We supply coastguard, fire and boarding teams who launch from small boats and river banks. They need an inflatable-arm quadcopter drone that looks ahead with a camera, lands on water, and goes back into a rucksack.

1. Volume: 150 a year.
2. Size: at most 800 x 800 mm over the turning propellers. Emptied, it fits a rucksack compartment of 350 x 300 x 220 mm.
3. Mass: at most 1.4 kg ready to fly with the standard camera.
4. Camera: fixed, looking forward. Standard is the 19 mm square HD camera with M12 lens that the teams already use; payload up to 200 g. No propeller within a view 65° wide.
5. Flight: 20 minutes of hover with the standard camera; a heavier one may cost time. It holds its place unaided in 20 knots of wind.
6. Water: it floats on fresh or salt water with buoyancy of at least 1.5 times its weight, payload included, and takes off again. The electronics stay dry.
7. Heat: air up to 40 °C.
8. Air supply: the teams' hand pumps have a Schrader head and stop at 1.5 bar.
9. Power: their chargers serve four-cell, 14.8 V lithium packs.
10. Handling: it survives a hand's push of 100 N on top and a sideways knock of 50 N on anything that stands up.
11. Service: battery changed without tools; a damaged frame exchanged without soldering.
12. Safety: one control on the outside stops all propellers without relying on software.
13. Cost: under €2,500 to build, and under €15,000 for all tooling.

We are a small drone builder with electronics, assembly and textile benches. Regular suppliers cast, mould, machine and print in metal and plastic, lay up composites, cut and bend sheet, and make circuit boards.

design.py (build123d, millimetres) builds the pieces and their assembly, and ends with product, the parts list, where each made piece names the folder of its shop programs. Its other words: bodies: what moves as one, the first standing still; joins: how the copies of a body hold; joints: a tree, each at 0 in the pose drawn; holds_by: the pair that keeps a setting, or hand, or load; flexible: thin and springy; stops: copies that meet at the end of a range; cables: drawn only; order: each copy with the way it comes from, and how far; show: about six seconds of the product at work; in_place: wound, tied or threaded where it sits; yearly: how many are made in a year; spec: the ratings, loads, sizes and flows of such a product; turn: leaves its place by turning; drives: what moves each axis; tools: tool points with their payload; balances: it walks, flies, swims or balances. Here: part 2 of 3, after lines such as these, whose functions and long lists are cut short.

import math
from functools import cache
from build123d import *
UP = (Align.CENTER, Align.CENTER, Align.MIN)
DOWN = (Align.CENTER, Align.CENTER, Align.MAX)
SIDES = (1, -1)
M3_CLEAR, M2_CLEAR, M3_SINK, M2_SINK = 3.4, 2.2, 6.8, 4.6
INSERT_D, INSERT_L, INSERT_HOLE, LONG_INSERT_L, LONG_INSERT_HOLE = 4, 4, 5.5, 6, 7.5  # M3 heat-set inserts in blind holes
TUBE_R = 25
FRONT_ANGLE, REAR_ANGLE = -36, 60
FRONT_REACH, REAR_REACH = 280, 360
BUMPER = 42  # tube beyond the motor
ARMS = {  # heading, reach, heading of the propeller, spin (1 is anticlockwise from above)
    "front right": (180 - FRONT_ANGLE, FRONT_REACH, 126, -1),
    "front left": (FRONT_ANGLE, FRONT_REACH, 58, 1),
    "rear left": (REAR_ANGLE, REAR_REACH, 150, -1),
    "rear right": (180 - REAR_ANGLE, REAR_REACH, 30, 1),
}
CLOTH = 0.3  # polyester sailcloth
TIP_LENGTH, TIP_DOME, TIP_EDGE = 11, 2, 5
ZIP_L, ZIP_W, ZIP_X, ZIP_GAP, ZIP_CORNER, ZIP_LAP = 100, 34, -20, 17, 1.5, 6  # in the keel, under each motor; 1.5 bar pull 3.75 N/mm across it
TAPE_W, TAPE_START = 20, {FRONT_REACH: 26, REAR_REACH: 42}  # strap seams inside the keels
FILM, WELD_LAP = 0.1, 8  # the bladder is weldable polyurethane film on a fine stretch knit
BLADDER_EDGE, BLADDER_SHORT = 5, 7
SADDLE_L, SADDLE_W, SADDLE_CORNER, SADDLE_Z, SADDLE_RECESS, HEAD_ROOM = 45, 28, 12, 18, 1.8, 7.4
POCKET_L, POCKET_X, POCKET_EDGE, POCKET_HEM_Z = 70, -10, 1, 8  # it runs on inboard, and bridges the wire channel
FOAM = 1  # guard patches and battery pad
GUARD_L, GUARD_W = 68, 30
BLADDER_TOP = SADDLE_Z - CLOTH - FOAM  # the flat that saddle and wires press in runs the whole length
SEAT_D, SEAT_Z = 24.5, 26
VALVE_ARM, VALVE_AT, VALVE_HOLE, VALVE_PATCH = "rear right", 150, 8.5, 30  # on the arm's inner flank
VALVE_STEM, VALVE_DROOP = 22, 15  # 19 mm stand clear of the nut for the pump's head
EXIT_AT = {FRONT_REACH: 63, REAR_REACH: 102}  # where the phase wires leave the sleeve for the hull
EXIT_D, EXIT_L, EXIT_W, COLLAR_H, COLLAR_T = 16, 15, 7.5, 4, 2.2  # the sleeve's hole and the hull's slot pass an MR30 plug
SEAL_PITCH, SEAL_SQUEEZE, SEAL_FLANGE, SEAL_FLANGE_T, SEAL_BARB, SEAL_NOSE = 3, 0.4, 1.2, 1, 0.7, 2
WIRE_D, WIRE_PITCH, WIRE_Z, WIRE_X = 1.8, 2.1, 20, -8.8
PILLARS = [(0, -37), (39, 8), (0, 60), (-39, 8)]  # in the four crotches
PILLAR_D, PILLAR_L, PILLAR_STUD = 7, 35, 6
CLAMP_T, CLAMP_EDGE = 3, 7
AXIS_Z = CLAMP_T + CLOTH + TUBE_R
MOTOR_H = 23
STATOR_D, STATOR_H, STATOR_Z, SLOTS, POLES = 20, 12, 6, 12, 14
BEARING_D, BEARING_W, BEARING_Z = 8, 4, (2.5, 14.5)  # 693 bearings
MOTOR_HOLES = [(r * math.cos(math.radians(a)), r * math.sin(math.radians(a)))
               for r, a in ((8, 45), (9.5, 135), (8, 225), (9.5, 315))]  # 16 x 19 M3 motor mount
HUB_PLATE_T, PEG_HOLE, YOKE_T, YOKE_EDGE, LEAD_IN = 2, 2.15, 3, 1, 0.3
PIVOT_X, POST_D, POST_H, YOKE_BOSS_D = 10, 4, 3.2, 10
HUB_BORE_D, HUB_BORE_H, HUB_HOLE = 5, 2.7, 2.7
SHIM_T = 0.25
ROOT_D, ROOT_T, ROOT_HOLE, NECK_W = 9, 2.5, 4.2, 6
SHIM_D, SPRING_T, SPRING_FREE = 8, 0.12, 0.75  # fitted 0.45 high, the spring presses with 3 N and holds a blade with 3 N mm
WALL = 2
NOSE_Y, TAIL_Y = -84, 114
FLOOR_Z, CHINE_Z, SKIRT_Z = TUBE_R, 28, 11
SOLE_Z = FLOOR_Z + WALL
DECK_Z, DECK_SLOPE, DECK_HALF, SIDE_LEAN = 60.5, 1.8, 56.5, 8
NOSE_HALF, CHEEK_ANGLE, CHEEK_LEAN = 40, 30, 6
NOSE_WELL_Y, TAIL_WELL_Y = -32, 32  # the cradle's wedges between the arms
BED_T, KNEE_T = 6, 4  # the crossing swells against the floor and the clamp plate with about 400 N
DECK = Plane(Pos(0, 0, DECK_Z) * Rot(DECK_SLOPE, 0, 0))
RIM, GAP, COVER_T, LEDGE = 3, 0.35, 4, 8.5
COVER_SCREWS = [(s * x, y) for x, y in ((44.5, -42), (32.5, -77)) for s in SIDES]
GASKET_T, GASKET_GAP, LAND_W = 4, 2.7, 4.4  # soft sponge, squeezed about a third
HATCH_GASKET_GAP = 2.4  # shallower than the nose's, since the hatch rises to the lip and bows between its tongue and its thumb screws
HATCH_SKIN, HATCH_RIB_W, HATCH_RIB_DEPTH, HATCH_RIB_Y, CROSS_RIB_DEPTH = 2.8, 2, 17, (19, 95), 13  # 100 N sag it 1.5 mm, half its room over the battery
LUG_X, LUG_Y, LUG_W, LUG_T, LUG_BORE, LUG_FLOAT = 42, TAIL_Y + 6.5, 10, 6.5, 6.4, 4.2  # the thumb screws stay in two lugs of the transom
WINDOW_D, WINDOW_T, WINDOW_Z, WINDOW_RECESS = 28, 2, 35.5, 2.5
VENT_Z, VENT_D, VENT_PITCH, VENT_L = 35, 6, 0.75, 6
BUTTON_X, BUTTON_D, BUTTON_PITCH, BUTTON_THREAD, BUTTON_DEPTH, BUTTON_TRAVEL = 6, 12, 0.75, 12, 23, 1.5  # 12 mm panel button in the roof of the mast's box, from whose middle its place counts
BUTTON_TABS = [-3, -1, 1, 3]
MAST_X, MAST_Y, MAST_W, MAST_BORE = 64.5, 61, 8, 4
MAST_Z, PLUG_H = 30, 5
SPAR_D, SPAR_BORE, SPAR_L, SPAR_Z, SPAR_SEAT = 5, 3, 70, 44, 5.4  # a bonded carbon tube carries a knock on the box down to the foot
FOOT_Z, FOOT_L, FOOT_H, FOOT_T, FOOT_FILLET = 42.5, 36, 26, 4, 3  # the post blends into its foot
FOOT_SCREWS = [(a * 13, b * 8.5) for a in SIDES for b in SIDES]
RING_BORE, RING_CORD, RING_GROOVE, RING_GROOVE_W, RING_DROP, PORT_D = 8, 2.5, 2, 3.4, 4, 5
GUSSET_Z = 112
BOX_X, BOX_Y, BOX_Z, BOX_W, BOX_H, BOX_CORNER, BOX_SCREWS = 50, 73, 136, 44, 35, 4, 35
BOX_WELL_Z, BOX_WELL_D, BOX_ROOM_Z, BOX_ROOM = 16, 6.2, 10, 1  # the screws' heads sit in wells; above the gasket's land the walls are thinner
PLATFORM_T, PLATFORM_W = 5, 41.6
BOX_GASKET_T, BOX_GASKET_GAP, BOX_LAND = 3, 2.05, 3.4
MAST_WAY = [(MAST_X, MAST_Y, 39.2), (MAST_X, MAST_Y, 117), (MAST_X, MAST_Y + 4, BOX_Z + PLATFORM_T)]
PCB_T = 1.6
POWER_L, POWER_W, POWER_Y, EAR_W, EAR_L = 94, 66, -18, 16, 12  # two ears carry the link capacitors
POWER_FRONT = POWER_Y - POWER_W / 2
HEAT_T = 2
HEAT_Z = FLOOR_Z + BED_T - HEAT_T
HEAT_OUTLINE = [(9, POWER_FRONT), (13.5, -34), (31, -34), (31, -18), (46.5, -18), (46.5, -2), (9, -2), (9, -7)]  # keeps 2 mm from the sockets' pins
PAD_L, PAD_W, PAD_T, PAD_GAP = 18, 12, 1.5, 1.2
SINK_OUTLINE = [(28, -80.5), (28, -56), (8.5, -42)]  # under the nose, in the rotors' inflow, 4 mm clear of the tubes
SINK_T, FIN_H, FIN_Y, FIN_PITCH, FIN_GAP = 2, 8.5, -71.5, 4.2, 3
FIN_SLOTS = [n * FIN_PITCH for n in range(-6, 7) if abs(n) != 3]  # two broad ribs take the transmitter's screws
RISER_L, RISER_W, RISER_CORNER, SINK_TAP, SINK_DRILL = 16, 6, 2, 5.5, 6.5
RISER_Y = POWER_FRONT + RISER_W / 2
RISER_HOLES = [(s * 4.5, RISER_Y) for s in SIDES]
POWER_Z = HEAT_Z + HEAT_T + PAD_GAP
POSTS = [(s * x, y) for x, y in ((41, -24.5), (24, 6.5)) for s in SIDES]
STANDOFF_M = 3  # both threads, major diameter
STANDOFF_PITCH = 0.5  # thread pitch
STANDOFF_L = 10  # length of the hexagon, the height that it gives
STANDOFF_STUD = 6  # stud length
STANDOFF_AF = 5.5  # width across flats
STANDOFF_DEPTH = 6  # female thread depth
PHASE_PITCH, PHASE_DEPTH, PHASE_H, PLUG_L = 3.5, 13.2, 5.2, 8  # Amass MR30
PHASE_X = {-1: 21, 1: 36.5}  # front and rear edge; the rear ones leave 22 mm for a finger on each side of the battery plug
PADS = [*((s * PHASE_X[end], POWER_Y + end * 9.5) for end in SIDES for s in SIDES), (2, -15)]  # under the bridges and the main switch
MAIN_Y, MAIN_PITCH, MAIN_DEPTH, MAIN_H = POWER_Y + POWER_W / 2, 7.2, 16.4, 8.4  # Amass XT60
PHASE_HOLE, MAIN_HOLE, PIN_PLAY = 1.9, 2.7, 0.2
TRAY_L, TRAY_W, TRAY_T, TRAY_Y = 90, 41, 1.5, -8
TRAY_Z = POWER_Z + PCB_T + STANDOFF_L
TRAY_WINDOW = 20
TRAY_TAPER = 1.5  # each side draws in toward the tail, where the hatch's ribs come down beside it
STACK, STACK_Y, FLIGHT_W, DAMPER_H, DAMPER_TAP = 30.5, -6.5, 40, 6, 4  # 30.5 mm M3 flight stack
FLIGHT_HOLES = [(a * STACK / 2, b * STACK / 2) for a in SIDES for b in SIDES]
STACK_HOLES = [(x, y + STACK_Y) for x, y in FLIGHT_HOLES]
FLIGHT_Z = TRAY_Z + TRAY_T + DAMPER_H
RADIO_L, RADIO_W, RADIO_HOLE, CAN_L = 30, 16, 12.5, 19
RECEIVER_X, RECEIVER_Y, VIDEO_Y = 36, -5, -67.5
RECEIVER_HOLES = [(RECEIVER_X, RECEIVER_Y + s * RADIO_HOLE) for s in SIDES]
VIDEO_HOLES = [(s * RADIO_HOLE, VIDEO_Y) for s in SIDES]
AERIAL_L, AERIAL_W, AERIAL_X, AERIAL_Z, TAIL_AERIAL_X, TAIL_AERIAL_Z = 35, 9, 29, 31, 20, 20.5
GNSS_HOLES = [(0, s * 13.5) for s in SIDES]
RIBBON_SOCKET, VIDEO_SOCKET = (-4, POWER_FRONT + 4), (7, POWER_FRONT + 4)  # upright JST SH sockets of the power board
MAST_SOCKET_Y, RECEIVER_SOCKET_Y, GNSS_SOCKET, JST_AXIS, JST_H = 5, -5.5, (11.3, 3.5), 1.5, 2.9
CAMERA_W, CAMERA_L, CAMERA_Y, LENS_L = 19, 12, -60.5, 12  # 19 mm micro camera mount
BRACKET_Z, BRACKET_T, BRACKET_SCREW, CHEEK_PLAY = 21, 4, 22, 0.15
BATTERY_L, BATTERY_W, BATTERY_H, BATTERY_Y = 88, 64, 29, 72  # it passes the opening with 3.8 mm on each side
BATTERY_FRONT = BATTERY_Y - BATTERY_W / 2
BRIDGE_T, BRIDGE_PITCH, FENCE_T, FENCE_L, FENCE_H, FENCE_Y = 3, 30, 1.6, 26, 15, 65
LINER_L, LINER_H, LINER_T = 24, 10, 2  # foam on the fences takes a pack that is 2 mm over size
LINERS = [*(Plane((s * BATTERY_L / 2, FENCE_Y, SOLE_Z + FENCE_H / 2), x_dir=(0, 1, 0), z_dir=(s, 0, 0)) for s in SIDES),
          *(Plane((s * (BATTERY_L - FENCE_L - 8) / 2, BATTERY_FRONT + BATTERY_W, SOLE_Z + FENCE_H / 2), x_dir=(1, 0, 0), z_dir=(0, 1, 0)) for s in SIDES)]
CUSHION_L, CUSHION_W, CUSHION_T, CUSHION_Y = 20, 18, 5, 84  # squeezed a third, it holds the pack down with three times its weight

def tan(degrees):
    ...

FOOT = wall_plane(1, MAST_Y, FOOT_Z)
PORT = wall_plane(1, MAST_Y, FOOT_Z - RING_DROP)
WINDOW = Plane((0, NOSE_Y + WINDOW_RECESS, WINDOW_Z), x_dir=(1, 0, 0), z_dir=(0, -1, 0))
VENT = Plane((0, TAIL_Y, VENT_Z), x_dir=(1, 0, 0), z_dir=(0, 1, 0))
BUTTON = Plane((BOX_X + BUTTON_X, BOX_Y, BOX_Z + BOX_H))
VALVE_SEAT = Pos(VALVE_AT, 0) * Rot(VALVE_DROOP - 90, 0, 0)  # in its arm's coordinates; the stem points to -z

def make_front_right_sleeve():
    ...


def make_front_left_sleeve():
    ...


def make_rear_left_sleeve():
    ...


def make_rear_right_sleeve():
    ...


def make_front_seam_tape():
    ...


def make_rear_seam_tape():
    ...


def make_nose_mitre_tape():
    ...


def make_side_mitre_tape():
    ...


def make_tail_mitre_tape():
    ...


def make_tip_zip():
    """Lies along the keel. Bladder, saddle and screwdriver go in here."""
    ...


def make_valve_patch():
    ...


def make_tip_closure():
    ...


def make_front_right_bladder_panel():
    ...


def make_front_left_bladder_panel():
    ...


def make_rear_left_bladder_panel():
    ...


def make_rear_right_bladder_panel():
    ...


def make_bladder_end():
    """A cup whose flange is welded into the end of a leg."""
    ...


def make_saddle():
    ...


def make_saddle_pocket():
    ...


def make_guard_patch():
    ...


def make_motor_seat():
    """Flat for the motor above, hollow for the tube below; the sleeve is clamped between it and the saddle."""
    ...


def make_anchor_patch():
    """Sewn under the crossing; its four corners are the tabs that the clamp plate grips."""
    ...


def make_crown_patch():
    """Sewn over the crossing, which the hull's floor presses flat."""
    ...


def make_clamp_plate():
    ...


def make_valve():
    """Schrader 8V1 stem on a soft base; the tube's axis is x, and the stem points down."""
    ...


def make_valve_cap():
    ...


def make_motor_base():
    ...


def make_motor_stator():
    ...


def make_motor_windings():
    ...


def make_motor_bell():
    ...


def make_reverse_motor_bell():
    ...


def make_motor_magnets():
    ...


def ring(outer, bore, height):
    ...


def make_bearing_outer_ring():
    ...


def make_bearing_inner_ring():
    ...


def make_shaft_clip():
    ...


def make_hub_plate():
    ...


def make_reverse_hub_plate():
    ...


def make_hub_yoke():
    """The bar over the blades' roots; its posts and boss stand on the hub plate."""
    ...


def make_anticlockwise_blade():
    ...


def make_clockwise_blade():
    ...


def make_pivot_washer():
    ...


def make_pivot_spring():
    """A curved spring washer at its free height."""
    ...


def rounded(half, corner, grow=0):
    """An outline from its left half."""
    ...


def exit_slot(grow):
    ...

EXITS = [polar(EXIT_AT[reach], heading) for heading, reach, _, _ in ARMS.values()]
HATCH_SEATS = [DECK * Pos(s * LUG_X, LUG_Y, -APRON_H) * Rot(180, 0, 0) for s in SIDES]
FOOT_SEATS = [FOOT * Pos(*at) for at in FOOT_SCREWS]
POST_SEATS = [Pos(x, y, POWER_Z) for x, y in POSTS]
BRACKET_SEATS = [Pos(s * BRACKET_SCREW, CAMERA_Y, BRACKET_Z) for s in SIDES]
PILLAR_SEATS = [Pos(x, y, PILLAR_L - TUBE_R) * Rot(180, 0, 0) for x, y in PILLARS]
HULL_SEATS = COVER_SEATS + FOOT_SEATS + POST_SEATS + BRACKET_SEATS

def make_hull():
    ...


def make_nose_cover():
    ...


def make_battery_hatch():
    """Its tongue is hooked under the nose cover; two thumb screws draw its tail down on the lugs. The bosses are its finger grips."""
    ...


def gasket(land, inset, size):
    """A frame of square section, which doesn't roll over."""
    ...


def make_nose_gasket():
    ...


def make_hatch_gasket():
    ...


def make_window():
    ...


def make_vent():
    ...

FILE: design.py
def make_wire_seal():
    """A bung that stays on its three wires. The slot squeezes it 12% on to them, and the inflated arm backs its flange."""
    shank = WALL + COLLAR_H - SEAL_FLANGE_T
    with BuildPart() as seal:
        extrude(exit_slot(SEAL_SQUEEZE), amount=shank, taper=0.5)
        with BuildSketch(Plane.XY.offset(shank)):
            add(exit_slot(SEAL_BARB))
        extrude(amount=SEAL_NOSE, taper=30)
        extrude(exit_slot(SEAL_FLANGE), amount=-SEAL_FLANGE_T)
        with GridLocations(0, SEAL_PITCH, 1, 3):
            Hole(WIRE_D / 2)
    return seal.part


def make_power_switch():
    with BuildPart() as body:
        Cylinder(7, 1.5, align=UP)
        chamfer(body.edges().sort_by(Axis.Z)[-1], 0.8)
        Cylinder(BUTTON_D / 2, BUTTON_THREAD, align=DOWN)
        Cylinder(BUTTON_D / 2 - 1, BUTTON_DEPTH - 5, align=DOWN)
        with Locations(*((x, 0) for x in BUTTON_TABS)):
            Box(0.5, 2.2, BUTTON_DEPTH, align=DOWN)
        with Locations((0, 0, -1 - BUTTON_TRAVEL)):
            Cylinder(4.6, 5, align=UP, mode=Mode.SUBTRACT)
    return body.part


def make_power_button():
    with BuildPart() as button:
        with Locations((0, 0, -1)):
            Cylinder(4.5, 2.8, align=UP)
        fillet(button.edges().sort_by(Axis.Z)[-1], 0.25)
    return button.part


# ---------------------------------------------------------------- mast

def box_land(inset):
    """The seal line of the mast box, which passes inside its corner screws."""
    with BuildSketch() as land:
        RectangleRounded(PLATFORM_W - 2 * inset, PLATFORM_W - 2 * inset, BOX_CORNER)
        with GridLocations(BOX_SCREWS, BOX_SCREWS, 2, 2):
            Circle(3.5 + inset, mode=Mode.SUBTRACT)
        fillet(land.vertices(), 0.6)
    return land.sketch


BOX_SEATS = [Pos(BOX_X + a * BOX_SCREWS / 2, BOX_Y + b * BOX_SCREWS / 2, BOX_Z + PLATFORM_T) for a in SIDES for b in SIDES]


def make_mast():
    front, back = MAST_Y - MAST_W / 2, MAST_Y + MAST_W / 2
    platform = Plane((BOX_X, BOX_Y, BOX_Z))
    with BuildPart() as mast:
        with BuildSketch(Plane.YZ.offset(MAST_X)):  # post and gusset
            Polygon((front, MAST_Z), (back, MAST_Z), (back, GUSSET_Z), (back + BOX_Z - GUSSET_Z, BOX_Z), (front, BOX_Z), align=None)
        extrude(amount=MAST_W / 2, both=True)
        split(bisect_by=FOOT, keep=Keep.TOP)
        with BuildSketch(FOOT):
            RectangleRounded(FOOT_L, FOOT_H, 4)
            with Locations(*FOOT_SCREWS):
                Circle(M3_CLEAR / 2, mode=Mode.SUBTRACT)
        extrude(amount=FOOT_T)
        fillet(mast.edges(Select.NEW).filter_by_position(Axis.Z, FOOT_Z, DECK_Z), FOOT_FILLET)

        # The floor of the box, with bosses for the board
        with BuildSketch(platform):
            RectangleRounded(PLATFORM_W, PLATFORM_W, BOX_CORNER - 1)
        extrude(amount=PLATFORM_T)
        with BuildSketch(platform.offset(PLATFORM_T - WALL)):
            add(box_land(BOX_LAND))
            with Locations(*GNSS_HOLES):
                Circle(3, mode=Mode.SUBTRACT)
        extrude(amount=PLATFORM_T, mode=Mode.SUBTRACT)
        with Locations(*BOX_SEATS):
            Cylinder(INSERT_D / 2, PLATFORM_T, align=DOWN, mode=Mode.SUBTRACT)
        with Locations(*(platform * Pos(x, y, PLATFORM_T) for x, y in GNSS_HOLES)):
            Cylinder(1.5, 3.6, align=DOWN, mode=Mode.SUBTRACT)

        # The spar's seat and the lead's way up the post
        with Locations((MAST_X, MAST_Y, SPAR_Z + SPAR_L)):
            Cylinder(SPAR_SEAT / 2, SPAR_Z + SPAR_L, align=DOWN, mode=Mode.SUBTRACT)
        with Locations(PORT):
            Cylinder(PORT_D / 2, MAST_X - PORT.origin.X, align=UP, mode=Mode.SUBTRACT)
        with BuildLine() as way:
            FilletPolyline((MAST_X, MAST_Y, GUSSET_Z), *MAST_WAY[1:], radius=7)
        with BuildSketch(Plane((MAST_X, MAST_Y, GUSSET_Z))):
            Circle(MAST_BORE / 2)
        sweep(path=way.wire(), mode=Mode.SUBTRACT)
    return mast.part


def make_mast_spar():
    return ring(SPAR_D, SPAR_BORE, SPAR_L)


def make_mast_plug():
    with BuildPart() as stopper:
        Cylinder(SPAR_D / 2, PLUG_H, align=UP)
        chamfer(stopper.edges().sort_by(Axis.Z)[-1], 0.5)
    return stopper.part


def make_mast_box():
    """Its four corners stand on the floor and set the gasket's squeeze; the stop button sits in its roof."""
    with BuildPart() as box:
        with BuildSketch():
            RectangleRounded(BOX_W, BOX_W, BOX_CORNER)
        extrude(amount=BOX_H)
        chamfer(box.edges().group_by(Axis.Z)[-1], 0.3)
        with BuildSketch():
            RectangleRounded(PLATFORM_W + 2 * GAP, PLATFORM_W + 2 * GAP, BOX_CORNER - 1 + GAP)
        extrude(amount=PLATFORM_T, mode=Mode.SUBTRACT)
        extrude(box_land(0), amount=PLATFORM_T + BOX_GASKET_GAP, mode=Mode.SUBTRACT)
        extrude(box_land(BOX_LAND), amount=BOX_ROOM_Z, mode=Mode.SUBTRACT)
        with BuildSketch(Plane.XY.offset(BOX_ROOM_Z)):
            add(box_land(BOX_ROOM))
        extrude(amount=BOX_H - WALL - BOX_ROOM_Z, mode=Mode.SUBTRACT)
        with GridLocations(BOX_SCREWS, BOX_SCREWS, 2, 2):
            Hole(M3_CLEAR / 2)
        with Locations((0, 0, BOX_WELL_Z)), GridLocations(BOX_SCREWS, BOX_SCREWS, 2, 2):
            Cylinder(BOX_WELL_D / 2, BOX_H, align=UP, mode=Mode.SUBTRACT)
        with Locations((BUTTON_X, 0, BOX_H)):
            Cylinder(BUTTON_D / 2 + 0.15, WALL, align=DOWN, mode=Mode.SUBTRACT)
    return box.part


def make_mast_box_gasket():
    return gasket(box_land, 0.3, BOX_GASKET_T)


def make_mast_o_ring():
    with BuildPart() as seal:
        Torus((RING_BORE + RING_CORD) / 2, RING_CORD / 2)
    return seal.part


# ---------------------------------------------------------------- boards, radios, camera and battery

def plate(length, width, corner, thickness, holes=(), d=3.2):
    with BuildPart() as part:
        with BuildSketch():
            RectangleRounded(length, width, corner)
            if holes:
                with Locations(*holes):
                    Circle(d / 2, mode=Mode.SUBTRACT)
        extrude(amount=thickness)
    return part.part


def make_heat_plate():
    """Carries the bridges' heat forward to the heat sink's riser."""
    with BuildPart() as spreader:
        extrude(rounded(HEAT_OUTLINE, 2), amount=HEAT_T)
        with Locations(*((x, y, HEAT_T) for x, y in RISER_HOLES)):
            CounterSinkHole(M2_CLEAR / 2, M2_SINK / 2, counter_sink_angle=90)
    return spreader.part


def make_heat_sink():
    """Closes the window in the nose's floor from outside. The transmitter is screwed on its inner face; all its holes are blind."""
    with BuildPart() as sink:
        extrude(rounded(SINK_OUTLINE, 2), amount=SINK_T + FIN_H, dir=(0, 0, -1))
        with BuildSketch(Plane.XY.offset(-SINK_T)):
            with Locations(*((x, FIN_Y) for x in FIN_SLOTS)):
                Rectangle(FIN_GAP, 2 * NOSE_HALF)
            with Locations((0, FIN_Y)):
                Rectangle(2 * NOSE_HALF, NOSE_HALF, align=(Align.CENTER, Align.MAX))
        extrude(amount=-FIN_H, mode=Mode.SUBTRACT)
        with BuildSketch():
            with Locations((0, RISER_Y)):
                RectangleRounded(RISER_L, RISER_W, RISER_CORNER)
        extrude(amount=HEAT_Z - SKIRT_Z)
        with Locations(*VIDEO_HOLES, *((x, y, HEAT_Z - SKIRT_Z) for x, y in RISER_HOLES)):
            Cylinder(1, SINK_TAP, align=DOWN, mode=Mode.SUBTRACT)
            Cylinder(0.8, SINK_DRILL, align=DOWN, mode=Mode.SUBTRACT)
    return sink.part


def make_thermal_pad():
    return plate(PAD_L, PAD_W, 2, PAD_T)


def make_power_board():
    with BuildPart() as board:
        with BuildSketch() as outline:
            Rectangle(POWER_L, POWER_W)
            with Locations((0, -(POWER_W + EAR_L) / 2)), GridLocations(POWER_L - EAR_W, 0, 2, 1):
                Rectangle(EAR_W, EAR_L)
            fillet(outline.vertices(), 2)
            with Locations(*((x, y - POWER_Y) for x, y in POSTS)):
                Circle(1.6, mode=Mode.SUBTRACT)
            with Locations(*((s * PHASE_X[end], end * (POWER_W / 2 - PHASE_DEPTH)) for end in SIDES for s in SIDES)), GridLocations(PHASE_PITCH, 0, 3, 1):
                Circle(PHASE_HOLE / 2, mode=Mode.SUBTRACT)
            with Locations((0, MAIN_Y - POWER_Y - MAIN_DEPTH)), GridLocations(MAIN_PITCH, 0, 2, 1):
                Circle(MAIN_HOLE / 2, mode=Mode.SUBTRACT)
        extrude(outline.sketch, amount=PCB_T)
    return board.part


def make_flight_board():
    return plate(FLIGHT_W, FLIGHT_W, 3, PCB_T, FLIGHT_HOLES)


def make_gnss_board():
    with BuildPart() as board:
        with BuildSketch():
            add(box_land(3.8))
            with Locations((17, -5)):
                RectangleRounded(12, 12, 1, mode=Mode.SUBTRACT)  # the lead comes up here
            with Locations(*GNSS_HOLES):
                Circle(1.2, mode=Mode.SUBTRACT)
        extrude(amount=PCB_T)
    return board.part


def make_tray():
    with BuildPart() as tray:
        with BuildSketch():
            with Locations((0, TRAY_Y)):
                add(rounded([(TRAY_L / 2, -TRAY_W / 2), (TRAY_L / 2 - TRAY_TAPER, TRAY_W / 2)], 3))
                Circle(TRAY_WINDOW / 2, mode=Mode.SUBTRACT)
            with Locations(*POSTS, *STACK_HOLES):
                Circle(M3_CLEAR / 2, mode=Mode.SUBTRACT)
            with Locations(*RECEIVER_HOLES):
                Circle(M2_CLEAR / 2, mode=Mode.SUBTRACT)
        extrude(amount=TRAY_T)
    return tray.part


def keyed(width, height):
    """A plug's section: two corners are cut off, so that it goes in one way only."""
    with BuildSketch() as section:
        Rectangle(width, height)
        chamfer(section.vertices().group_by(Axis.X)[0], height / 4)
    return section.sketch


def socket(poles, pitch, depth, height, pin):
    """A lying board socket: its mouth is at y = 0 and looks toward +y."""
    width = (poles - 1) * pitch + height
    mouth = Plane((0, 0, height / 2), x_dir=(1, 0, 0), z_dir=(0, -1, 0))
    with BuildPart() as part:
        with BuildSketch(mouth):
            Rectangle(width, height)
        extrude(amount=depth + pin / 2 + 0.5)
        with BuildSketch(mouth):
            add(keyed(width - 1.6, height - 1.6))
        extrude(amount=6, mode=Mode.SUBTRACT)
        with Locations((0, -depth)), GridLocations(pitch, 0, poles, 1):
            Cylinder(pin / 2, PCB_T, align=DOWN)  # clipped flush over the heat plate
    return part.part


def plug(poles, pitch, height):
    width = (poles - 1) * pitch + height
    mouth = Plane((0, 0, height / 2), x_dir=(1, 0, 0), z_dir=(0, -1, 0))
    with BuildPart() as part:
        with BuildSketch(mouth):
            add(keyed(width, height))
        extrude(amount=-PLUG_L)
        with BuildSketch(mouth):
            add(keyed(width - 1.57, height - 1.57))
        extrude(amount=5.8)
        chamfer(part.edges().group_by(Axis.Y)[0], 0.3)
    return part.part


def make_motor_socket():
    return socket(3, PHASE_PITCH, PHASE_DEPTH, PHASE_H, PHASE_HOLE - PIN_PLAY)


def make_motor_plug():
    return plug(3, PHASE_PITCH, PHASE_H)


def make_battery_socket():
    return socket(2, MAIN_PITCH, MAIN_DEPTH, MAIN_H, MAIN_HOLE - PIN_PLAY)


def make_battery_plug():
    return plug(2, MAIN_PITCH, MAIN_H)


def radio(can_height):
    with BuildPart() as module:
        add(plate(RADIO_W, RADIO_L, 2, PCB_T, [(0, s * RADIO_HOLE) for s in SIDES], M2_CLEAR))
        with Locations((0, 0, PCB_T)):
            Box(RADIO_W - 1, CAN_L, can_height, align=UP)
    return module.part


def make_video_transmitter():
    return radio(4.5)


def make_radio_receiver():
    return radio(3)


def make_aerial():
    with BuildPart() as aerial:
        add(plate(AERIAL_L, AERIAL_W, 1, 0.6))
        Box(6, 4, 2, align=UP)
    return aerial.part


def make_damper():
    with BuildPart() as damper:
        Cylinder(3.2, DAMPER_H, align=UP)
        Cylinder(1.5, 4.5, align=DOWN)
        with Locations((0, 0, DAMPER_H)):
            Cylinder(1.5, DAMPER_TAP, align=DOWN, mode=Mode.SUBTRACT)
    return damper.part


def make_camera():
    with BuildPart() as camera:
        with BuildSketch(Plane.XZ):
            RectangleRounded(CAMERA_W, CAMERA_W, 2)
        extrude(amount=CAMERA_L / 2, both=True)
        with Locations(Plane.XZ.offset(CAMERA_L / 2 + LENS_L)):
            Cylinder(6, LENS_L, align=DOWN)  # M12 x 0.5 lens
            Cylinder(7, 5, align=DOWN)
            Cylinder(5, 0.6, align=DOWN, mode=Mode.SUBTRACT)
        with Locations(*(Rot(0, s * 90, 0) * Pos(0, 0, CAMERA_W / 2) for s in SIDES)):
            Cylinder(1, 4, align=DOWN, mode=Mode.SUBTRACT)
    return camera.part


def make_camera_bracket():
    """The camera lies on the bed between two cheeks, which keeps it level."""
    rise = WINDOW_Z - BRACKET_Z
    with BuildPart() as bracket:
        with BuildSketch(Plane.YZ):
            Rectangle(CAMERA_L, rise, align=(Align.CENTER, Align.MIN))
            with Locations((0, rise)):
                Circle(CAMERA_L / 2)
                Circle(M2_CLEAR / 2 + CHEEK_PLAY, mode=Mode.SUBTRACT)
        extrude(amount=CAMERA_W / 2 + WALL, both=True)
        with Locations((0, 0, rise - CAMERA_W / 2)):
            Box(CAMERA_W + 2 * CHEEK_PLAY, 2 * CAMERA_L, CAMERA_W, align=UP, mode=Mode.SUBTRACT)
        add(plate(2 * BRACKET_SCREW + 9, CAMERA_L, 4, BRACKET_T, [(s * BRACKET_SCREW, 0) for s in SIDES], M3_CLEAR))
    return bracket.part


def make_battery():
    with BuildPart() as battery:
        Box(BATTERY_L, BATTERY_W, BATTERY_H, align=UP)
        fillet(battery.edges(), 2)
        with Locations((0, 16 - BATTERY_W / 2, BATTERY_H)):
            Box(20, 26, 0.3, align=UP)  # pull tab, lying flat
    return battery.part


def make_battery_pad():
    return plate(BATTERY_L - 6, BATTERY_W - 8, 4, FOAM)


def make_battery_liner():
    return plate(LINER_L, LINER_H, 2, LINER_T)


def make_battery_cushion():
    return plate(CUSHION_L, CUSHION_W, 3, CUSHION_T)


# ---------------------------------------------------------------- standard parts

def screw(profile, key, top, depth):
    with BuildPart() as part:
        with BuildSketch(Plane.XZ):
            add(profile)
        revolve(axis=Axis.Z)
        with BuildSketch(Plane.XY.offset(top)):
            RegularPolygon(key / 2, 6, major_radius=False)
        extrude(amount=-depth, mode=Mode.SUBTRACT)
    return part.part


def make_button_screw(length, d=3, head=5.7, height=1.65, key=2):
    """ISO 7380."""
    with BuildSketch() as profile:
        with BuildLine():
            rest = Polyline((0.4 * d, height), (0, height), (0, -length), (0.4 * d, -length), (d / 2, 0.1 * d - length), (d / 2, 0), (head / 2, 0), (head / 2, 0.25))
            RadiusArc(rest @ 0, rest @ 1, d)
        make_face()
    return screw(profile.sketch, key, height, d / 3)


def make_motor_screw():
    """ISO 7380-2, with a flange."""
    with BuildPart() as part:
        add(make_button_screw(10, head=5.2))
        add(ring(6.9, 3, 0.6))
    return part.part


def make_cap_screw(d, length, head, key):
    """ISO 4762."""
    with BuildSketch() as profile:
        Polygon((0, -length), (0.4 * d, -length), (d / 2, 0.1 * d - length), (d / 2, 0), (head / 2, 0), (head / 2, d - 0.2), (head / 2 - 0.2, d), (0, d), align=None)
    return screw(profile.sketch, key, d, d / 2)


def make_countersunk_screw(d, length, key):
    """ISO 10642."""
    with BuildSketch() as profile:
        Polygon((0, -length), (0.4 * d, -length), (d / 2, 0.1 * d - length), (d / 2, -0.62 * d), (1.12 * d, 0), (0, 0), align=None)
    return screw(profile.sketch, key, 0, 0.44 * d)


def make_thumb_screw():
    """DIN 464."""
    with BuildPart() as part:
        with Locations((0, 0, 5)):
            Cylinder(6, 2.5, align=UP)
            with PolarLocations(6, 34):
                Box(0.6, 0.6, 6, rotation=(0, 0, 45), mode=Mode.SUBTRACT)
        Cylinder(3, 5, align=UP)
        Cylinder(1.5, 10, align=DOWN)
        chamfer(part.edges().sort_by(Axis.Z)[0], 0.3)
    return part.part


def make_nut(d, flats, height):
    """ISO 4032."""
    with BuildPart() as nut:
        with BuildSketch():
            RegularPolygon(flats / 2, 6, major_radius=False)
            Circle(d / 2, mode=Mode.SUBTRACT)
        extrude(amount=height)
    return nut.part


def make_standoff():
    up, down = (Align.CENTER, Align.CENTER, Align.MIN), (Align.CENTER, Align.CENTER, Align.MAX)
    with BuildPart() as standoff:
        Cylinder(0.59 * STANDOFF_AF, STANDOFF_L, align=up)
        chamfer(standoff.edges().filter_by(GeomType.CIRCLE), 0.08 * STANDOFF_AF)  # turned ends, which cut the hexagon's corners
        with BuildSketch():
            RegularPolygon(STANDOFF_AF / 2, 6, major_radius=False, rotation=30)
        extrude(amount=STANDOFF_L, mode=Mode.INTERSECT)
        with Locations((0, 0, STANDOFF_L)):
            Cylinder(STANDOFF_M / 2, STANDOFF_DEPTH, align=down, mode=Mode.SUBTRACT)  # female thread, at its major diameter
        Cylinder(STANDOFF_M / 2 - 0.65 * STANDOFF_PITCH, 1.5 * STANDOFF_PITCH, align=down)  # undercut
        with Locations((0, 0, -1.5 * STANDOFF_PITCH)):
            Cylinder(STANDOFF_M / 2, STANDOFF_STUD - 1.5 * STANDOFF_PITCH, align=down)  # stud
        chamfer(standoff.edges().group_by(Axis.Z)[0], 0.6 * STANDOFF_PITCH)
    return standoff.part


def make_pillar():
    with BuildPart() as pillar:
        Cylinder(PILLAR_D / 2, PILLAR_L, align=UP)
        chamfer(pillar.edges().filter_by(GeomType.CIRCLE), 0.3)
        Cylinder(1.5, PILLAR_STUD, align=DOWN)
        with Locations((0, 0, PILLAR_L)):
            Cylinder(1.5, 8, align=DOWN, mode=Mode.SUBTRACT)
    return pillar.part


def make_insert():
    return ring(INSERT_D, 3, -INSERT_L)


def make_long_insert():
    return ring(INSERT_D, 3, -LONG_INSERT_L)


# ---------------------------------------------------------------- places

HULL = Pos(0, 0, AXIS_Z)
ON_DECK = HULL * DECK.location
ARM_AT = {arm: HULL * Rot(0, 0, heading) for arm, (heading, _, _, _) in ARMS.items()}
MOUNTS = [ARM_AT[arm] * Pos(reach, 0) for arm, (_, reach, _, _) in ARMS.items()]
MOTORS = [mount * Pos(0, 0, SEAT_Z) for mount in MOUNTS]
ROTORS = [motor * Rot(0, 0, propeller - heading) for motor, (heading, _, propeller, _) in zip(MOTORS, ARMS.values())]
HUBS = [rotor * Pos(0, 0, MOTOR_H) for rotor in ROTORS]
PIVOTS = [hub * Rot(0, 0, turn) * Pos(PIVOT_X, 0) for hub in HUBS for turn in (0, 180)]
HANDS = [spin for _, _, _, spin in ARMS.values()]
SPINS = [spin for spin in HANDS for _ in SIDES]
BLADES = [pivot * Pos(0, 0, HUB_PLATE_T + POST_H - SHIM_T - ROOT_T / 2) for pivot in PIVOTS]
FLIP = Rot(180, 0, 0)
MOTOR_SCREWS = [mount * Pos(x, y, SADDLE_Z + SADDLE_RECESS) * FLIP for mount in MOUNTS for x, y in MOTOR_HOLES]
VALVE = ARM_AT[VALVE_ARM] * VALVE_SEAT
MAST_BOX = HULL * Pos(BOX_X, BOX_Y, BOX_Z)
CORNERS = [(1 if x > 0 else -1, 1 if y > 0 else -1) for x, y in EXITS]
MOTOR_SOCKETS = [HULL * Pos(s * PHASE_X[end], POWER_Y + end * POWER_W / 2, POWER_Z + PCB_T) * Rot(0, 0, 90 - 90 * end) for s, end in CORNERS]
MAIN_SOCKET = HULL * Pos(0, MAIN_Y, POWER_Z + PCB_T)
TRAY_TOP = HULL * Pos(0, 0, TRAY_Z + TRAY_T)
AERIALS = [*(HULL * Plane((s * AERIAL_X, NOSE_Y + WALL, AERIAL_Z), x_dir=(0, 0, 1), z_dir=(0, 1, 0)).location for s in SIDES),
           HULL * Plane((TAIL_AERIAL_X, TAIL_Y - WALL, TAIL_AERIAL_Z), x_dir=(1, 0, 0), z_dir=(0, -1, 0)).location]
RADIO_SEATS = [*(TRAY_TOP * Pos(*at) for at in RECEIVER_HOLES), *(HULL * Pos(x, y, SKIRT_Z) for x, y in VIDEO_HOLES)]
SWITCH = HULL * BUTTON.location

if __name__ == "__main__":
    def copies(piece, places):
        return [place * piece for place in places]

    insert, screw_8, screw_6 = make_insert(), make_button_screw(8), make_button_screw(6)
    assembly = Compound(children=[
        HULL * make_hull(),  # Hull-1
        ON_DECK * make_nose_cover(),  # Nose cover-1
        ON_DECK * make_battery_hatch(),  # Battery hatch-1
        ON_DECK * Pos(0, 0, -COVER_T - GASKET_GAP) * make_nose_gasket(),  # Nose gasket-1
        ON_DECK * Pos(0, 0, -COVER_T - HATCH_GASKET_GAP) * make_hatch_gasket(),  # Hatch gasket-1
        *copies(insert, [HULL * seat for seat in HULL_SEATS]),  # Insert
        *copies(screw_8, [ON_DECK * Pos(*at) for at in COVER_SCREWS]),  # Cover screw
        *copies(make_long_insert(), [HULL * seat for seat in PILLAR_SEATS + HATCH_SEATS]),  # Long insert
        *copies(make_thumb_screw(), [HULL * seat * Pos(0, 0, LUG_T) for seat in HATCH_SEATS]),  # Thumb screw
        *copies(ring(6, 3, 0.5), [HULL * seat * Pos(0, 0, 0.1) for seat in HATCH_SEATS]),  # Retaining washer
        SWITCH * make_power_switch(),  # Power switch-1
        SWITCH * make_power_button(),  # Power button-1
        SWITCH * Pos(0, 0, -WALL) * FLIP * make_nut(BUTTON_D, 14, 3),  # Switch nut-1
        HULL * WINDOW.location * make_window(),  # Window-1
        HULL * VENT.location * make_vent(),  # Vent-1
        HULL * VENT.offset(-WALL).location * FLIP * make_nut(VENT_D, 10, 3.2),  # Vent nut-1
        *copies(make_wire_seal(), [HULL * Pos(x, y, FLOOR_Z + SEAL_FLANGE_T) for x, y in EXITS]),  # Wire seal

        ARM_AT["front right"] * make_front_right_sleeve(),  # Front right sleeve-1
        ARM_AT["front left"] * make_front_left_sleeve(),  # Front left sleeve-1
        ARM_AT["rear left"] * make_rear_left_sleeve(),  # Rear left sleeve-1
        ARM_AT["rear right"] * make_rear_right_sleeve(),  # Rear right sleeve-1
        *copies(make_front_seam_tape(), [ARM_AT[arm] * Pos(TAPE_START[FRONT_REACH], 0) for arm in ARMS if "front" in arm]),  # Front seam tape
        *copies(make_rear_seam_tape(), [ARM_AT[arm] * Pos(TAPE_START[REAR_REACH], 0) for arm in ARMS if "rear" in arm]),  # Rear seam tape
        HULL * Rot(0, 0, -90) * make_nose_mitre_tape(),  # Nose mitre tape-1
        *copies(make_side_mitre_tape(), [HULL * Rot(0, 0, 90 + s * ((FRONT_ANGLE + REAR_ANGLE) / 2 - 90)) for s in SIDES]),  # Side mitre tape
        HULL * Rot(0, 0, 90) * make_tail_mitre_tape(),  # Tail mitre tape-1

        *copies(make_tip_zip(), [mount * Pos(ZIP_X - ZIP_L / 2, 0) for mount in MOUNTS]),  # Tip zip
        *copies(make_tip_closure(), [mount * Plane.YZ.offset(BUMPER - TIP_LENGTH).location for mount in MOUNTS]),  # Tip closure
        ARM_AT["front right"] * make_front_right_bladder_panel(),  # Front right bladder panel-1
        ARM_AT["front left"] * make_front_left_bladder_panel(),  # Front left bladder panel-1
        ARM_AT["rear left"] * make_rear_left_bladder_panel(),  # Rear left bladder panel-1
        ARM_AT["rear right"] * make_rear_right_bladder_panel(),  # Rear right bladder panel-1
        *copies(make_bladder_end(), [mount * Plane.YZ.offset(BUMPER - BLADDER_SHORT - WELD_LAP).location for mount in MOUNTS]),  # Bladder end
        VALVE * make_valve(),  # Valve-1
        VALVE * FLIP * Pos(0, 0, TUBE_R + CLOTH) * make_nut(7.7, 11, 2.5),  # Valve nut-1
        VALVE * FLIP * Pos(0, 0, TUBE_R + VALVE_STEM - 6.5) * make_valve_cap(),  # Valve cap-1
        VALVE * Pos(-VALVE_PATCH / 2, 0) * make_valve_patch(),  # Valve patch-1
        *copies(make_saddle(), MOUNTS),  # Saddle
        *copies(make_saddle_pocket(), MOUNTS),  # Saddle pocket
        *copies(make_motor_seat(), MOUNTS),  # Motor seat
        *copies(make_guard_patch(), [mount * Pos(POCKET_X, 0, BLADDER_TOP) for mount in MOUNTS]),  # Guard patch
        *copies(make_motor_screw(), MOTOR_SCREWS),  # Motor screw
        *copies(make_pillar(), [HULL * seat for seat in PILLAR_SEATS]),  # Pillar
        Pos(0, 0, CLAMP_T) * make_anchor_patch(),  # Anchor patch-1
        HULL * Pos(0, 0, TUBE_R) * make_crown_patch(),  # Crown patch-1
        Pos(0, 0, 0) * make_clamp_plate(),  # Clamp plate-1
        *copies(make_countersunk_screw(3, 8, 2), [Pos(x, y, 0.04) * FLIP for x, y in PILLARS]),  # Clamp screw

        *copies(make_motor_base(), MOTORS),  # Motor base
        *copies(make_motor_stator(), MOTORS),  # Motor stator
        *copies(make_motor_windings(), MOTORS),  # Motor windings
        *copies(make_bearing_outer_ring(), [motor * Pos(0, 0, z) for motor in MOTORS for z in BEARING_Z]),  # Bearing outer ring
        *copies(make_bearing_inner_ring(), [rotor * Pos(0, 0, z) for rotor in ROTORS for z in BEARING_Z]),  # Bearing inner ring
        *copies(make_motor_bell(), [at for at, spin in zip(ROTORS, HANDS) if spin > 0]),  # Motor bell
        *copies(make_reverse_motor_bell(), [at for at, spin in zip(ROTORS, HANDS) if spin < 0]),  # Reverse motor bell
        *copies(make_motor_magnets(), ROTORS),  # Motor magnets
        *copies(make_shaft_clip(), [rotor * Pos(0, 0, BEARING_Z[0] - 0.6) for rotor in ROTORS]),  # Shaft clip
        *copies(make_hub_plate(), [at for at, spin in zip(HUBS, HANDS) if spin > 0]),  # Hub plate
        *copies(make_reverse_hub_plate(), [at for at, spin in zip(HUBS, HANDS) if spin < 0]),  # Reverse hub plate
        *copies(make_hub_yoke(), [hub * Pos(0, 0, HUB_PLATE_T) for hub in HUBS]),  # Hub yoke
        *copies(make_clockwise_blade(), [at for at, spin in zip(BLADES, SPINS) if spin < 0]),  # Clockwise blade
        *copies(make_anticlockwise_blade(), [at for at, spin in zip(BLADES, SPINS) if spin > 0]),  # Anticlockwise blade
        *copies(make_pivot_washer(), [at * Pos(0, 0, ROOT_T / 2) for at in BLADES]),  # Pivot washer
        *copies(make_pivot_spring(), [at * Pos(0, 0, -ROOT_T / 2 - SPRING_FREE) for at in BLADES]),  # Pivot spring
        *copies(make_countersunk_screw(2, 6, 1.3), [pivot * Pos(0, 0, 0.06) * FLIP for pivot in PIVOTS]),  # Pivot screw
        *copies(make_cap_screw(2.5, 8, 4.5, 2), [hub * Pos(0, 0, HUB_PLATE_T + POST_H + YOKE_T - HUB_BORE_H) for hub in HUBS]),  # Hub screw

        HULL * make_mast(),  # Mast-1
        HULL * Pos(MAST_X, MAST_Y, SPAR_Z) * make_mast_spar(),  # Mast spar-1
        HULL * Pos(MAST_X, MAST_Y, MAST_Z) * make_mast_plug(),  # Mast plug-1
        HULL * PORT.location * Pos(0, 0, -RING_GROOVE / 2) * make_mast_o_ring(),  # Mast O ring-1
        *copies(screw_8, [HULL * seat * Pos(0, 0, FOOT_T) for seat in FOOT_SEATS]),  # Mast screw
        MAST_BOX * make_mast_box(),  # Mast box-1
        MAST_BOX * Pos(0, 0, PLATFORM_T) * make_mast_box_gasket(),  # Mast box gasket-1
        *copies(insert, [HULL * seat for seat in BOX_SEATS]),  # Box insert
        *copies(make_button_screw(16), [HULL * seat * Pos(0, 0, BOX_WELL_Z - PLATFORM_T) for seat in BOX_SEATS]),  # Box screw
        MAST_BOX * Pos(0, 0, PLATFORM_T) * make_gnss_board(),  # GNSS board-1
        *copies(ring(3, 2, -3), [MAST_BOX * Pos(x, y, PLATFORM_T) for x, y in GNSS_HOLES]),  # Small insert
        *copies(make_cap_screw(2, 4, 3.8, 1.5), [MAST_BOX * Pos(x, y, PLATFORM_T + PCB_T) for x, y in GNSS_HOLES]),  # GNSS screw

        HULL * Pos(0, 0, SKIRT_Z) * make_heat_sink(),  # Heat sink-1
        HULL * Pos(0, 0, HEAT_Z) * make_heat_plate(),  # Heat plate-1
        *copies(make_countersunk_screw(2, 6, 1.3), [HULL * Pos(x, y, HEAT_Z + HEAT_T - 0.06) for x, y in RISER_HOLES]),  # Heat plate screw
        *copies(make_thermal_pad(), [HULL * Pos(x, y, HEAT_Z + HEAT_T) for x, y in PADS]),  # Thermal pad
        HULL * Pos(0, POWER_Y, POWER_Z) * make_power_board(),  # Power board-1
        *copies(make_motor_socket(), MOTOR_SOCKETS),  # Motor socket
        *copies(make_motor_plug(), MOTOR_SOCKETS),  # Motor plug
        MAIN_SOCKET * make_battery_socket(),  # Battery socket-1
        MAIN_SOCKET * make_battery_plug(),  # Battery plug-1
        *copies(make_standoff(), [HULL * seat * Pos(0, 0, PCB_T) for seat in POST_SEATS]),  # Standoff
        HULL * Pos(0, 0, TRAY_Z) * make_tray(),  # Tray-1
        *copies(screw_6, [TRAY_TOP * Pos(*at) for at in POSTS]),  # Tray screw
        *copies(make_damper(), [TRAY_TOP * Pos(*at) for at in STACK_HOLES]),  # Damper
        *copies(make_nut(3, 5.5, 2.4), [HULL * Pos(x, y, TRAY_Z) * FLIP for x, y in STACK_HOLES]),  # Damper nut
        HULL * Pos(0, STACK_Y, FLIGHT_Z) * make_flight_board(),  # Flight board-1
        *copies(make_button_screw(5), [HULL * Pos(x, y, FLIGHT_Z + PCB_T) for x, y in STACK_HOLES]),  # Flight board screw
        HULL * Pos(0, VIDEO_Y, SKIRT_Z) * Rot(0, 0, 90) * make_video_transmitter(),  # Video transmitter-1
        TRAY_TOP * Pos(RECEIVER_X, RECEIVER_Y) * make_radio_receiver(),  # Radio receiver-1
        *copies(make_cap_screw(2, 6, 3.8, 1.5), [seat * Pos(0, 0, PCB_T) for seat in RADIO_SEATS]),  # Radio screw
        *copies(make_nut(2, 4, 1.6), [HULL * Pos(x, y, TRAY_Z) * FLIP for x, y in RECEIVER_HOLES]),  # Radio nut
        *copies(make_aerial(), AERIALS),  # Aerial
        HULL * Pos(0, CAMERA_Y, WINDOW_Z) * make_camera(),  # Camera-1
        HULL * Pos(0, CAMERA_Y, BRACKET_Z) * make_camera_bracket(),  # Camera bracket-1
        *copies(make_cap_screw(2, 5, 3.8, 1.5), [HULL * Pos(s * (CAMERA_W / 2 + WALL), CAMERA_Y, WINDOW_Z) * Rot(0, s * 90, 0) for s in SIDES]),  # Camera screw
        *copies(screw_8, [HULL * seat * Pos(0, 0, BRACKET_T) for seat in BRACKET_SEATS]),  # Bracket screw
        HULL * Pos(0, BATTERY_Y, SOLE_Z) * make_battery_pad(),  # Battery pad-1
        *copies(make_battery_liner(), [HULL * liner.location for liner in LINERS]),  # Battery liner
        HULL * Pos(0, BATTERY_Y, SOLE_Z + FOAM) * make_battery(),  # Battery-1
        ON_DECK * Pos(0, CUSHION_Y, -HATCH_SKIN - CUSHION_T) * make_battery_cushion(),  # Battery cushion-1
    ])


# ---------------------------------------------------------------- wiring

def point(place, *at):
    return (place * Pos(*at)).position


def way(place, *direction):
    return list(point(place, *direction) - place.position)


def cable(d, finish, corners, radius):
    """A lead through corners, each rounded with the bend radius."""
    through = [["airframe", corners[0], (corners[1] - corners[0]).normalized()]]
    for before, corner, after in zip(corners, corners[1:], corners[2:]):
        into, out = (corner - before).normalized(), (after - corner).normalized()
        back = radius * tan(into.get_angle(out) / 2)
        for at, heading in ((corner - into * back, into), (corner + out * back, out)):
            if (at - through[-1][1]).length > 0.5:
                through.append(["airframe", at, heading])
    if (corners[-1] - through[-1][1]).length < 0.5:
        through.pop()
    through.append(["airframe", corners[-1], (corners[-1] - corners[-2]).normalized()])
    return {"d": d, "finish": finish, "through": through}


def in_hull(*corners):
    return [point(HULL, *at) for at in corners]


def cores(count):
    """Places and colours of the wires in a plug of 1 mm pitch."""
    return [(n - (count - 1) / 2, ("red", "black", "yellow", "white")[min(n, 3)] + " plastic") for n in range(count)]


def beside(corners, aside):
    """The corners of a core that keeps its distance from a common way."""
    middle = in_hull(*corners)
    headings = [(b - a).normalized() for a, b in zip(middle, middle[1:])]
    core = [middle[0] + aside]
    for corner, into, out in zip(middle[1:], headings, headings[1:] + headings[-1:]):
        aside -= into * (aside.dot(into + out) / into.dot(into + out))
        core.append(corner + aside)
    return core


def ribbon(count, *corners, across=(1, 0, 0)):
    return [cable(0.8, finish, beside(corners, Vector(across) * lane), 2.5) for lane, finish in cores(count)]


def bundle(count, *corners):
    """Thin cores that lie round a common way, which starts along x."""
    return [cable(0.6, finish, beside(corners, Vector(0, 0.75, 0).rotate(Axis.X, 360 * lane / count)), 5) for lane, finish in cores(count)]


def coax(aerial, *corners):
    return cable(1.1, "grey plastic", [*in_hull(*corners), point(aerial, 0, 0, 2)], 3.5)


def phase_wire(k, n):
    """From the windings, between bladder and sleeve, through the seal and in a slack bight to the plug; n counts the seal's holes from the nose."""
    arm, (x, y), (s, end) = list(ARMS)[k], EXITS[k], CORNERS[k]
    across, step = s * (n - 1) * WIRE_PITCH, n * SEAL_PITCH
    y, pole = y + step - SEAL_PITCH, s * (PHASE_X[end] + (1 - n) * PHASE_PITCH)
    level, back, bend = POWER_Z + PCB_T + PHASE_H / 2, POWER_Y + end * (POWER_W / 2 + PLUG_L), 5.5
    top = SOLE_Z + COLLAR_H + SEAL_NOSE + bend + 2.5 * n
    if end > 0:  # along the battery's fence
        bight = [(s * 48.7, y - 14, top), (s * 48.7, back + 13 + n, top), (pole, back + 4 + 2 * n, level)]
    else:  # round the board's ear
        bight = [(s * 49, back - 6, top), (pole, back - 6 - step, level)]
    return cable(WIRE_D, "black rubber", [
        point(MOTORS[k], WIRE_X, across, STATOR_Z - 1.6), point(MOUNTS[k], WIRE_X, across, WIRE_Z), point(ARM_AT[arm], EXIT_AT[ARMS[arm][1]] + 14, across, WIRE_Z - 0.5),
        *in_hull((x, y, WIRE_Z - 0.5), (x, y, top), *bight, (pole, back, level))], bend)


def battery_lead(s, height, finish):
    """Crosses the pack's front in a bight, which gives when the plug is pulled."""
    x, level, bend = s * MAIN_PITCH / 2, POWER_Z + PCB_T + MAIN_H / 2, 10.4
    turn = MAIN_Y + PLUG_L + bend
    return cable(3.4, finish, in_hull((x, MAIN_Y + PLUG_L, level), (x, turn, level), (-28, turn, height), (-35, BATTERY_FRONT, height)), bend)


def button_lead(lane, finish, tab):
    """From an upright socket of the GNSS board in a bight, which lets the mast's box be lifted with the plug in."""
    x, top, tabs = BOX_X + BUTTON_X, BOX_Z + 26, BOX_Z + BOX_H - BUTTON_DEPTH
    return cable(0.8, finish, in_hull((x + lane, BOX_Y - 14, GNSS_LEVEL - JST_AXIS + JST_H), (x + lane, BOX_Y - 14, top), (x + lane, BOX_Y - 8, top),
                                      (x + lane, BOX_Y - 8, GNSS_LEVEL), (x + tab, BOX_Y, GNSS_LEVEL), (x + tab, BOX_Y, tabs)), 2.5)


UPRIGHT = POWER_Z + PCB_T + JST_H
FLIGHT_LEVEL = FLIGHT_Z + PCB_T + JST_AXIS
RADIO_LEVEL = TRAY_Z + TRAY_T + PCB_T + JST_AXIS
VIDEO_LEVEL = SKIRT_Z + PCB_T + 2 * JST_AXIS
GNSS_LEVEL = BOX_Z + PLATFORM_T + PCB_T + JST_AXIS
FLIGHT_MOUTH, CAN_HALF = FLIGHT_W / 2 - 1, (RADIO_W - 1) / 2
ON_BED, UNDER_BRIDGES, DROP_Y = FLOOR_Z + BED_T + 1, SOLE_Z - BRIDGE_T - 2, POWER_FRONT - 1

# Rails
#   VIN   14.8 V (16.8 full), 50 A peak: battery, two 14 AWG leads, XT60, shunt, main switch (a P-channel MOSFET of 1.4 milliohm)
#   VBAT  behind the main switch: four bridges and both step-downs; 810 uF of polymer capacitors take 9 A of ripple, a TVS the spikes
#   +12V  0.6 A from the power board's step-down: gate drivers, video transmitter
#   +5V   0.6 A from the power board's step-down: flight board, receiver, GNSS board, the button's lamp; each board makes its own 3.3 V
# Loads
#   four motors, 12 A peak each: own bridge and controller, MR30 plug, three 20 AWG silicone wires; no brake, no encoder (back-EMF)
#   power and stop button: gate of the main switch, by one core each of ribbon and mast lead, then a 4-way lead; it cuts all drives without software, and is lit while they are live
#   gyroscope, accelerometer, barometer: on the flight board; throttle, current and voltage go through the 9-way ribbon
#   GNSS receiver and compass: UART and I2C of the flight board, 7-core lead inside the mast
#   radio receiver: UART of the flight board, 4-way lead; coaxial leads to two crossed aerials, in the nose and at the transom
#   camera: fed by the video transmitter, 3-way lead; the transmitter has a coaxial lead to the other aerial in the nose
#   the pack's own protection cuts a short circuit, and its plug isolates everything
# On a lost signal the aircraft holds its place, flies home, lands, and only then disarms; in flight only the pilot's disarm switch stops the motors.
# Heat in a hover: 2.2 W from the power board and 2 W from the transmitter leave by the heat sink (3.5 K/W), and the board runs 26 K above the air.
# A motor's own leads run unbroken to its plug; the seal is slid on and the plug soldered once they are through the sleeve.
cables = [
    *(phase_wire(k, n) for k in range(4) for n in range(3)),
    battery_lead(1, 46, "red rubber"),
    battery_lead(-1, 34, "black rubber"),
    *(button_lead(lane, finish, tab) for (lane, finish), tab in zip(cores(4), BUTTON_TABS)),
    *ribbon(9, (*RIBBON_SOCKET, UPRIGHT), (*RIBBON_SOCKET, 40), (RIBBON_SOCKET[0], -31, 40), (RIBBON_SOCKET[0], -28, FLIGHT_LEVEL),
            (RIBBON_SOCKET[0], STACK_Y - FLIGHT_MOUTH, FLIGHT_LEVEL)),
    *ribbon(2, (*VIDEO_SOCKET, UPRIGHT), (*VIDEO_SOCKET, 40), (VIDEO_SOCKET[0], DROP_Y, 40), (VIDEO_SOCKET[0], DROP_Y, VIDEO_LEVEL),
            (VIDEO_SOCKET[0], VIDEO_Y + CAN_HALF, VIDEO_LEVEL)),
    *ribbon(3, (0, CAMERA_Y + CAMERA_L / 2, WINDOW_Z + 5), (0, DROP_Y, WINDOW_Z + 5), (0, DROP_Y, VIDEO_LEVEL), (0, VIDEO_Y + CAN_HALF, VIDEO_LEVEL)),
    *ribbon(4, *((x, STACK_Y + RECEIVER_SOCKET_Y, z) for x, z in ((FLIGHT_MOUTH, FLIGHT_LEVEL), (22.5, FLIGHT_LEVEL), (25, RADIO_LEVEL), (RECEIVER_X - CAN_HALF, RADIO_LEVEL))),
            across=(0, 1, 0)),
    *bundle(7, (FLIGHT_MOUTH, STACK_Y + MAST_SOCKET_Y, FLIGHT_LEVEL), (37, STACK_Y + MAST_SOCKET_Y, FLIGHT_LEVEL), (37, 12, 52), (39, 17, 41.5), (51, 18, 41.5),
            (51, MAST_Y, 37.2), *MAST_WAY[:2],
            (MAST_X, MAST_Y + 4.5, GNSS_LEVEL), (BOX_X + GNSS_SOCKET[0], BOX_Y, GNSS_LEVEL), (BOX_X + GNSS_SOCKET[0], BOX_Y + GNSS_SOCKET[1], GNSS_LEVEL)),
    coax(AERIALS[0], (31, RECEIVER_Y - CAN_L / 2, RADIO_LEVEL), (31, -28, RADIO_LEVEL), (30, -33, 41), (AERIAL_X, POWER_FRONT, 41), (AERIAL_X, -58, AERIAL_Z)),
    coax(AERIALS[1], (-CAN_L / 2, VIDEO_Y - 4, VIDEO_LEVEL), (-AERIAL_X, VIDEO_Y - 4, VIDEO_LEVEL), (-AERIAL_X, -75, AERIAL_Z)),
    coax(AERIALS[2], (31, RECEIVER_Y + CAN_L / 2, RADIO_LEVEL), (29, 16.5, RADIO_LEVEL), (28, 18, ON_BED), (3.5, TAIL_WELL_Y - 2, ON_BED), (3.5, TAIL_WELL_Y + 4, ON_BED),
         (3.5, BATTERY_FRONT - 1, FLOOR_Z), (3.5, 52, UNDER_BRIDGES), (TAIL_AERIAL_X, 100, TAIL_AERIAL_Z)),
]


# ---------------------------------------------------------------- product

def made(name, material, finish, **more):
    return {name: {"folder": name.lower().replace(" ", "_"), "material": material, "finish": finish, **more}}


def unit(name, material, finish, grams, *threads):
    return {"bought": name, "material": material, "finish": finish, "grams": grams, **({"threads": list(threads)} if threads else {})}


def thread(male, d, pitch, start, end):
    return {"male": male, "d": d, "pitch": pitch, "from": list(start), "to": list(end)}


def stainless(name):
    return {"bought": name, "material": "stainless steel 316", "finish": "stainless steel"}


def some(name, count, group=0):
    """The names of a group of copies."""
    return [f"{name}-{group * count + n + 1}" for n in range(count)]


def put(names, direction=(0, 0, 1), travel=60):
    return {"put": [names] if isinstance(names, str) else names, "from": list(direction), "travel": travel}


SHELL, CANVAS, GRAPHITE = "#3c3c3e paint", "#2c2b29 fabric", "#47484a anodised"
MOTOR = "brushless outrunner motor 2012, 900 KV, 16.8 V 12 A, N42SH, coated windings, stainless 693 bearings"
PUSH_BUTTON = "latching push button switch 12 mm, IP67 with panel seal, 36 V 2 A, ring lamp 5 V"
SLEEVES = [f"{arm.capitalize()} sleeve-1" for arm in ARMS]
PANELS = [f"{arm.capitalize()} bladder panel-1" for arm in ARMS]
TAPES = some("Front seam tape", 2) + some("Rear seam tape", 2)
MITRE_TAPES = ["Nose mitre tape-1", "Side mitre tape-1", "Tail mitre tape-1", "Side mitre tape-2"]
BELLS = [f"{'Motor' if spin > 0 else 'Reverse motor'} bell-{HANDS[:k + 1].count(spin)}" for k, spin in enumerate(HANDS)]
HUB_PLATES = [f"{'Hub' if spin > 0 else 'Reverse hub'} plate-{HANDS[:k + 1].count(spin)}" for k, spin in enumerate(HANDS)]
LOCKED = [("Motor screw", 4, "Motor base"), ("Pivot screw", 2, "Hub yoke"), ("Clamp screw", 1, "Pillar"),
          ("Damper nut", 1, "Damper"), ("Flight board screw", 1, "Damper"), ("Tray screw", 1, "Standoff")]
BLADE_COPIES = [f"{'Anticlockwise' if spin > 0 else 'Clockwise'} blade-{SPINS[:n + 1].count(spin)}" for n, spin in enumerate(SPINS)]
BLADE_BODIES = [f"{arm} blade {n}" for arm in ARMS for n in (1, 2)]
BELOW, OFF_DECK = (0, 0, -1), way(ON_DECK, 0, 0, 1)


def stator_copies(k):
    return [f"Motor base-{k + 1}", f"Motor stator-{k + 1}", f"Motor windings-{k + 1}", *some("Bearing outer ring", 2, k)]


def bell_copies(k):
    return [BELLS[k], f"Motor magnets-{k + 1}", f"Shaft clip-{k + 1}", *some("Bearing inner ring", 2, k)]


def sleeve_steps(k):
    """Pocket and valve patch are sewn on while the panel lies flat."""
    pocket = {"put": [f"Saddle pocket-{k + 1}"], "path": [[0, 0, -5], way(MOUNTS[k], 100, 0, 0)]}
    return [{"put": [SLEEVES[k]]}, pocket, *[put("Valve patch-1", way(VALVE, 0, 0, -1), 30)] * (list(ARMS)[k] == VALVE_ARM)]


def closing_steps(k):
    """The keel is closed from the crossing outward, then the tip."""
    out = way(MOUNTS[k], 1, 0, 0)
    return [put(TAPES[k], out, 420), put(f"Saddle-{k + 1}", out, 80), put(f"Tip closure-{k + 1}", out, 40)]


def motor_steps(k):
    """Screws, a straight driver and the guard go in through the open zip."""
    n, mount = k + 1, MOUNTS[k]
    return [put(f"Motor seat-{n}"), put(stator_copies(k) + bell_copies(k)),
            *({"put": [copy], "path": [[0, 0, -14], way(mount, 0, -y, 0), [0, 0, -60]]} for copy, (_, y) in zip(some("Motor screw", 4, k), MOTOR_HOLES)),
            {"put": [f"Guard patch-{n}"], "turn": {"at": point(mount, 0, GUARD_W / 2, BLADDER_TOP + FOAM), "axis": way(mount, 1, 0, 0), "angle": 90},
             "path": [way(mount, ZIP_X - POCKET_X, -GUARD_W / 2, 0), [0, 0, -60]]}]


def propeller_steps(k):
    """The blades are paired by weight, and the finished propeller is balanced."""
    return [{"put": [f"Hub yoke-{k + 1}"]}, *(put(copies, BELOW, 20) for copies in (
        some("Pivot washer", 2, k), BLADE_COPIES[2 * k:2 * k + 2], some("Pivot spring", 2, k), HUB_PLATES[k], some("Pivot screw", 2, k)))]


product = {
    "name": "Inflatable-arm amphibious quadcopter",
    "yearly": 150,
    "pieces": {
        **made("Hull", "PA12", SHELL),
        **made("Nose cover", "PA12", SHELL),
        **made("Battery hatch", "PA12", SHELL),
        **made("Mast", "PA12", SHELL),
        **made("Mast box", "PA12", SHELL),
        **made("Camera bracket", "PA12", "black plastic"),
        **made("Saddle", "PA12", "black plastic"),
        **made("Motor seat", "PA12", "black plastic"),
        **made("Mast plug", "PA12", SHELL),
        **made("Nose gasket", "foam", "black rubber"),  # all three: self-adhesive closed-cell EPDM sponge, 25 kPa
        **made("Mast box gasket", "foam", "black rubber"),
        **made("Hatch gasket", "foam", "black rubber"),
        **made("Wire seal", "silicone", "black rubber"),
        **{name: entry for copy in SLEEVES for name, entry in made(copy[:-2], "fabric", CANVAS).items()},
        **{name: entry for copy in PANELS for name, entry in made(copy[:-2], "fabric", "#4a4640 plastic").items()},
        **made("Bladder end", "fabric", "#4a4640 plastic"),
        **made("Front seam tape", "fabric", CANVAS),
        **made("Rear seam tape", "fabric", CANVAS),
        **made("Tip closure", "fabric", CANVAS),
        **made("Saddle pocket", "fabric", CANVAS),
        **made("Valve patch", "fabric", CANVAS),
        **made("Anchor patch", "fabric", CANVAS),
        **made("Crown patch", "fabric", CANVAS),
        **made("Guard patch", "foam", "grey foam"),
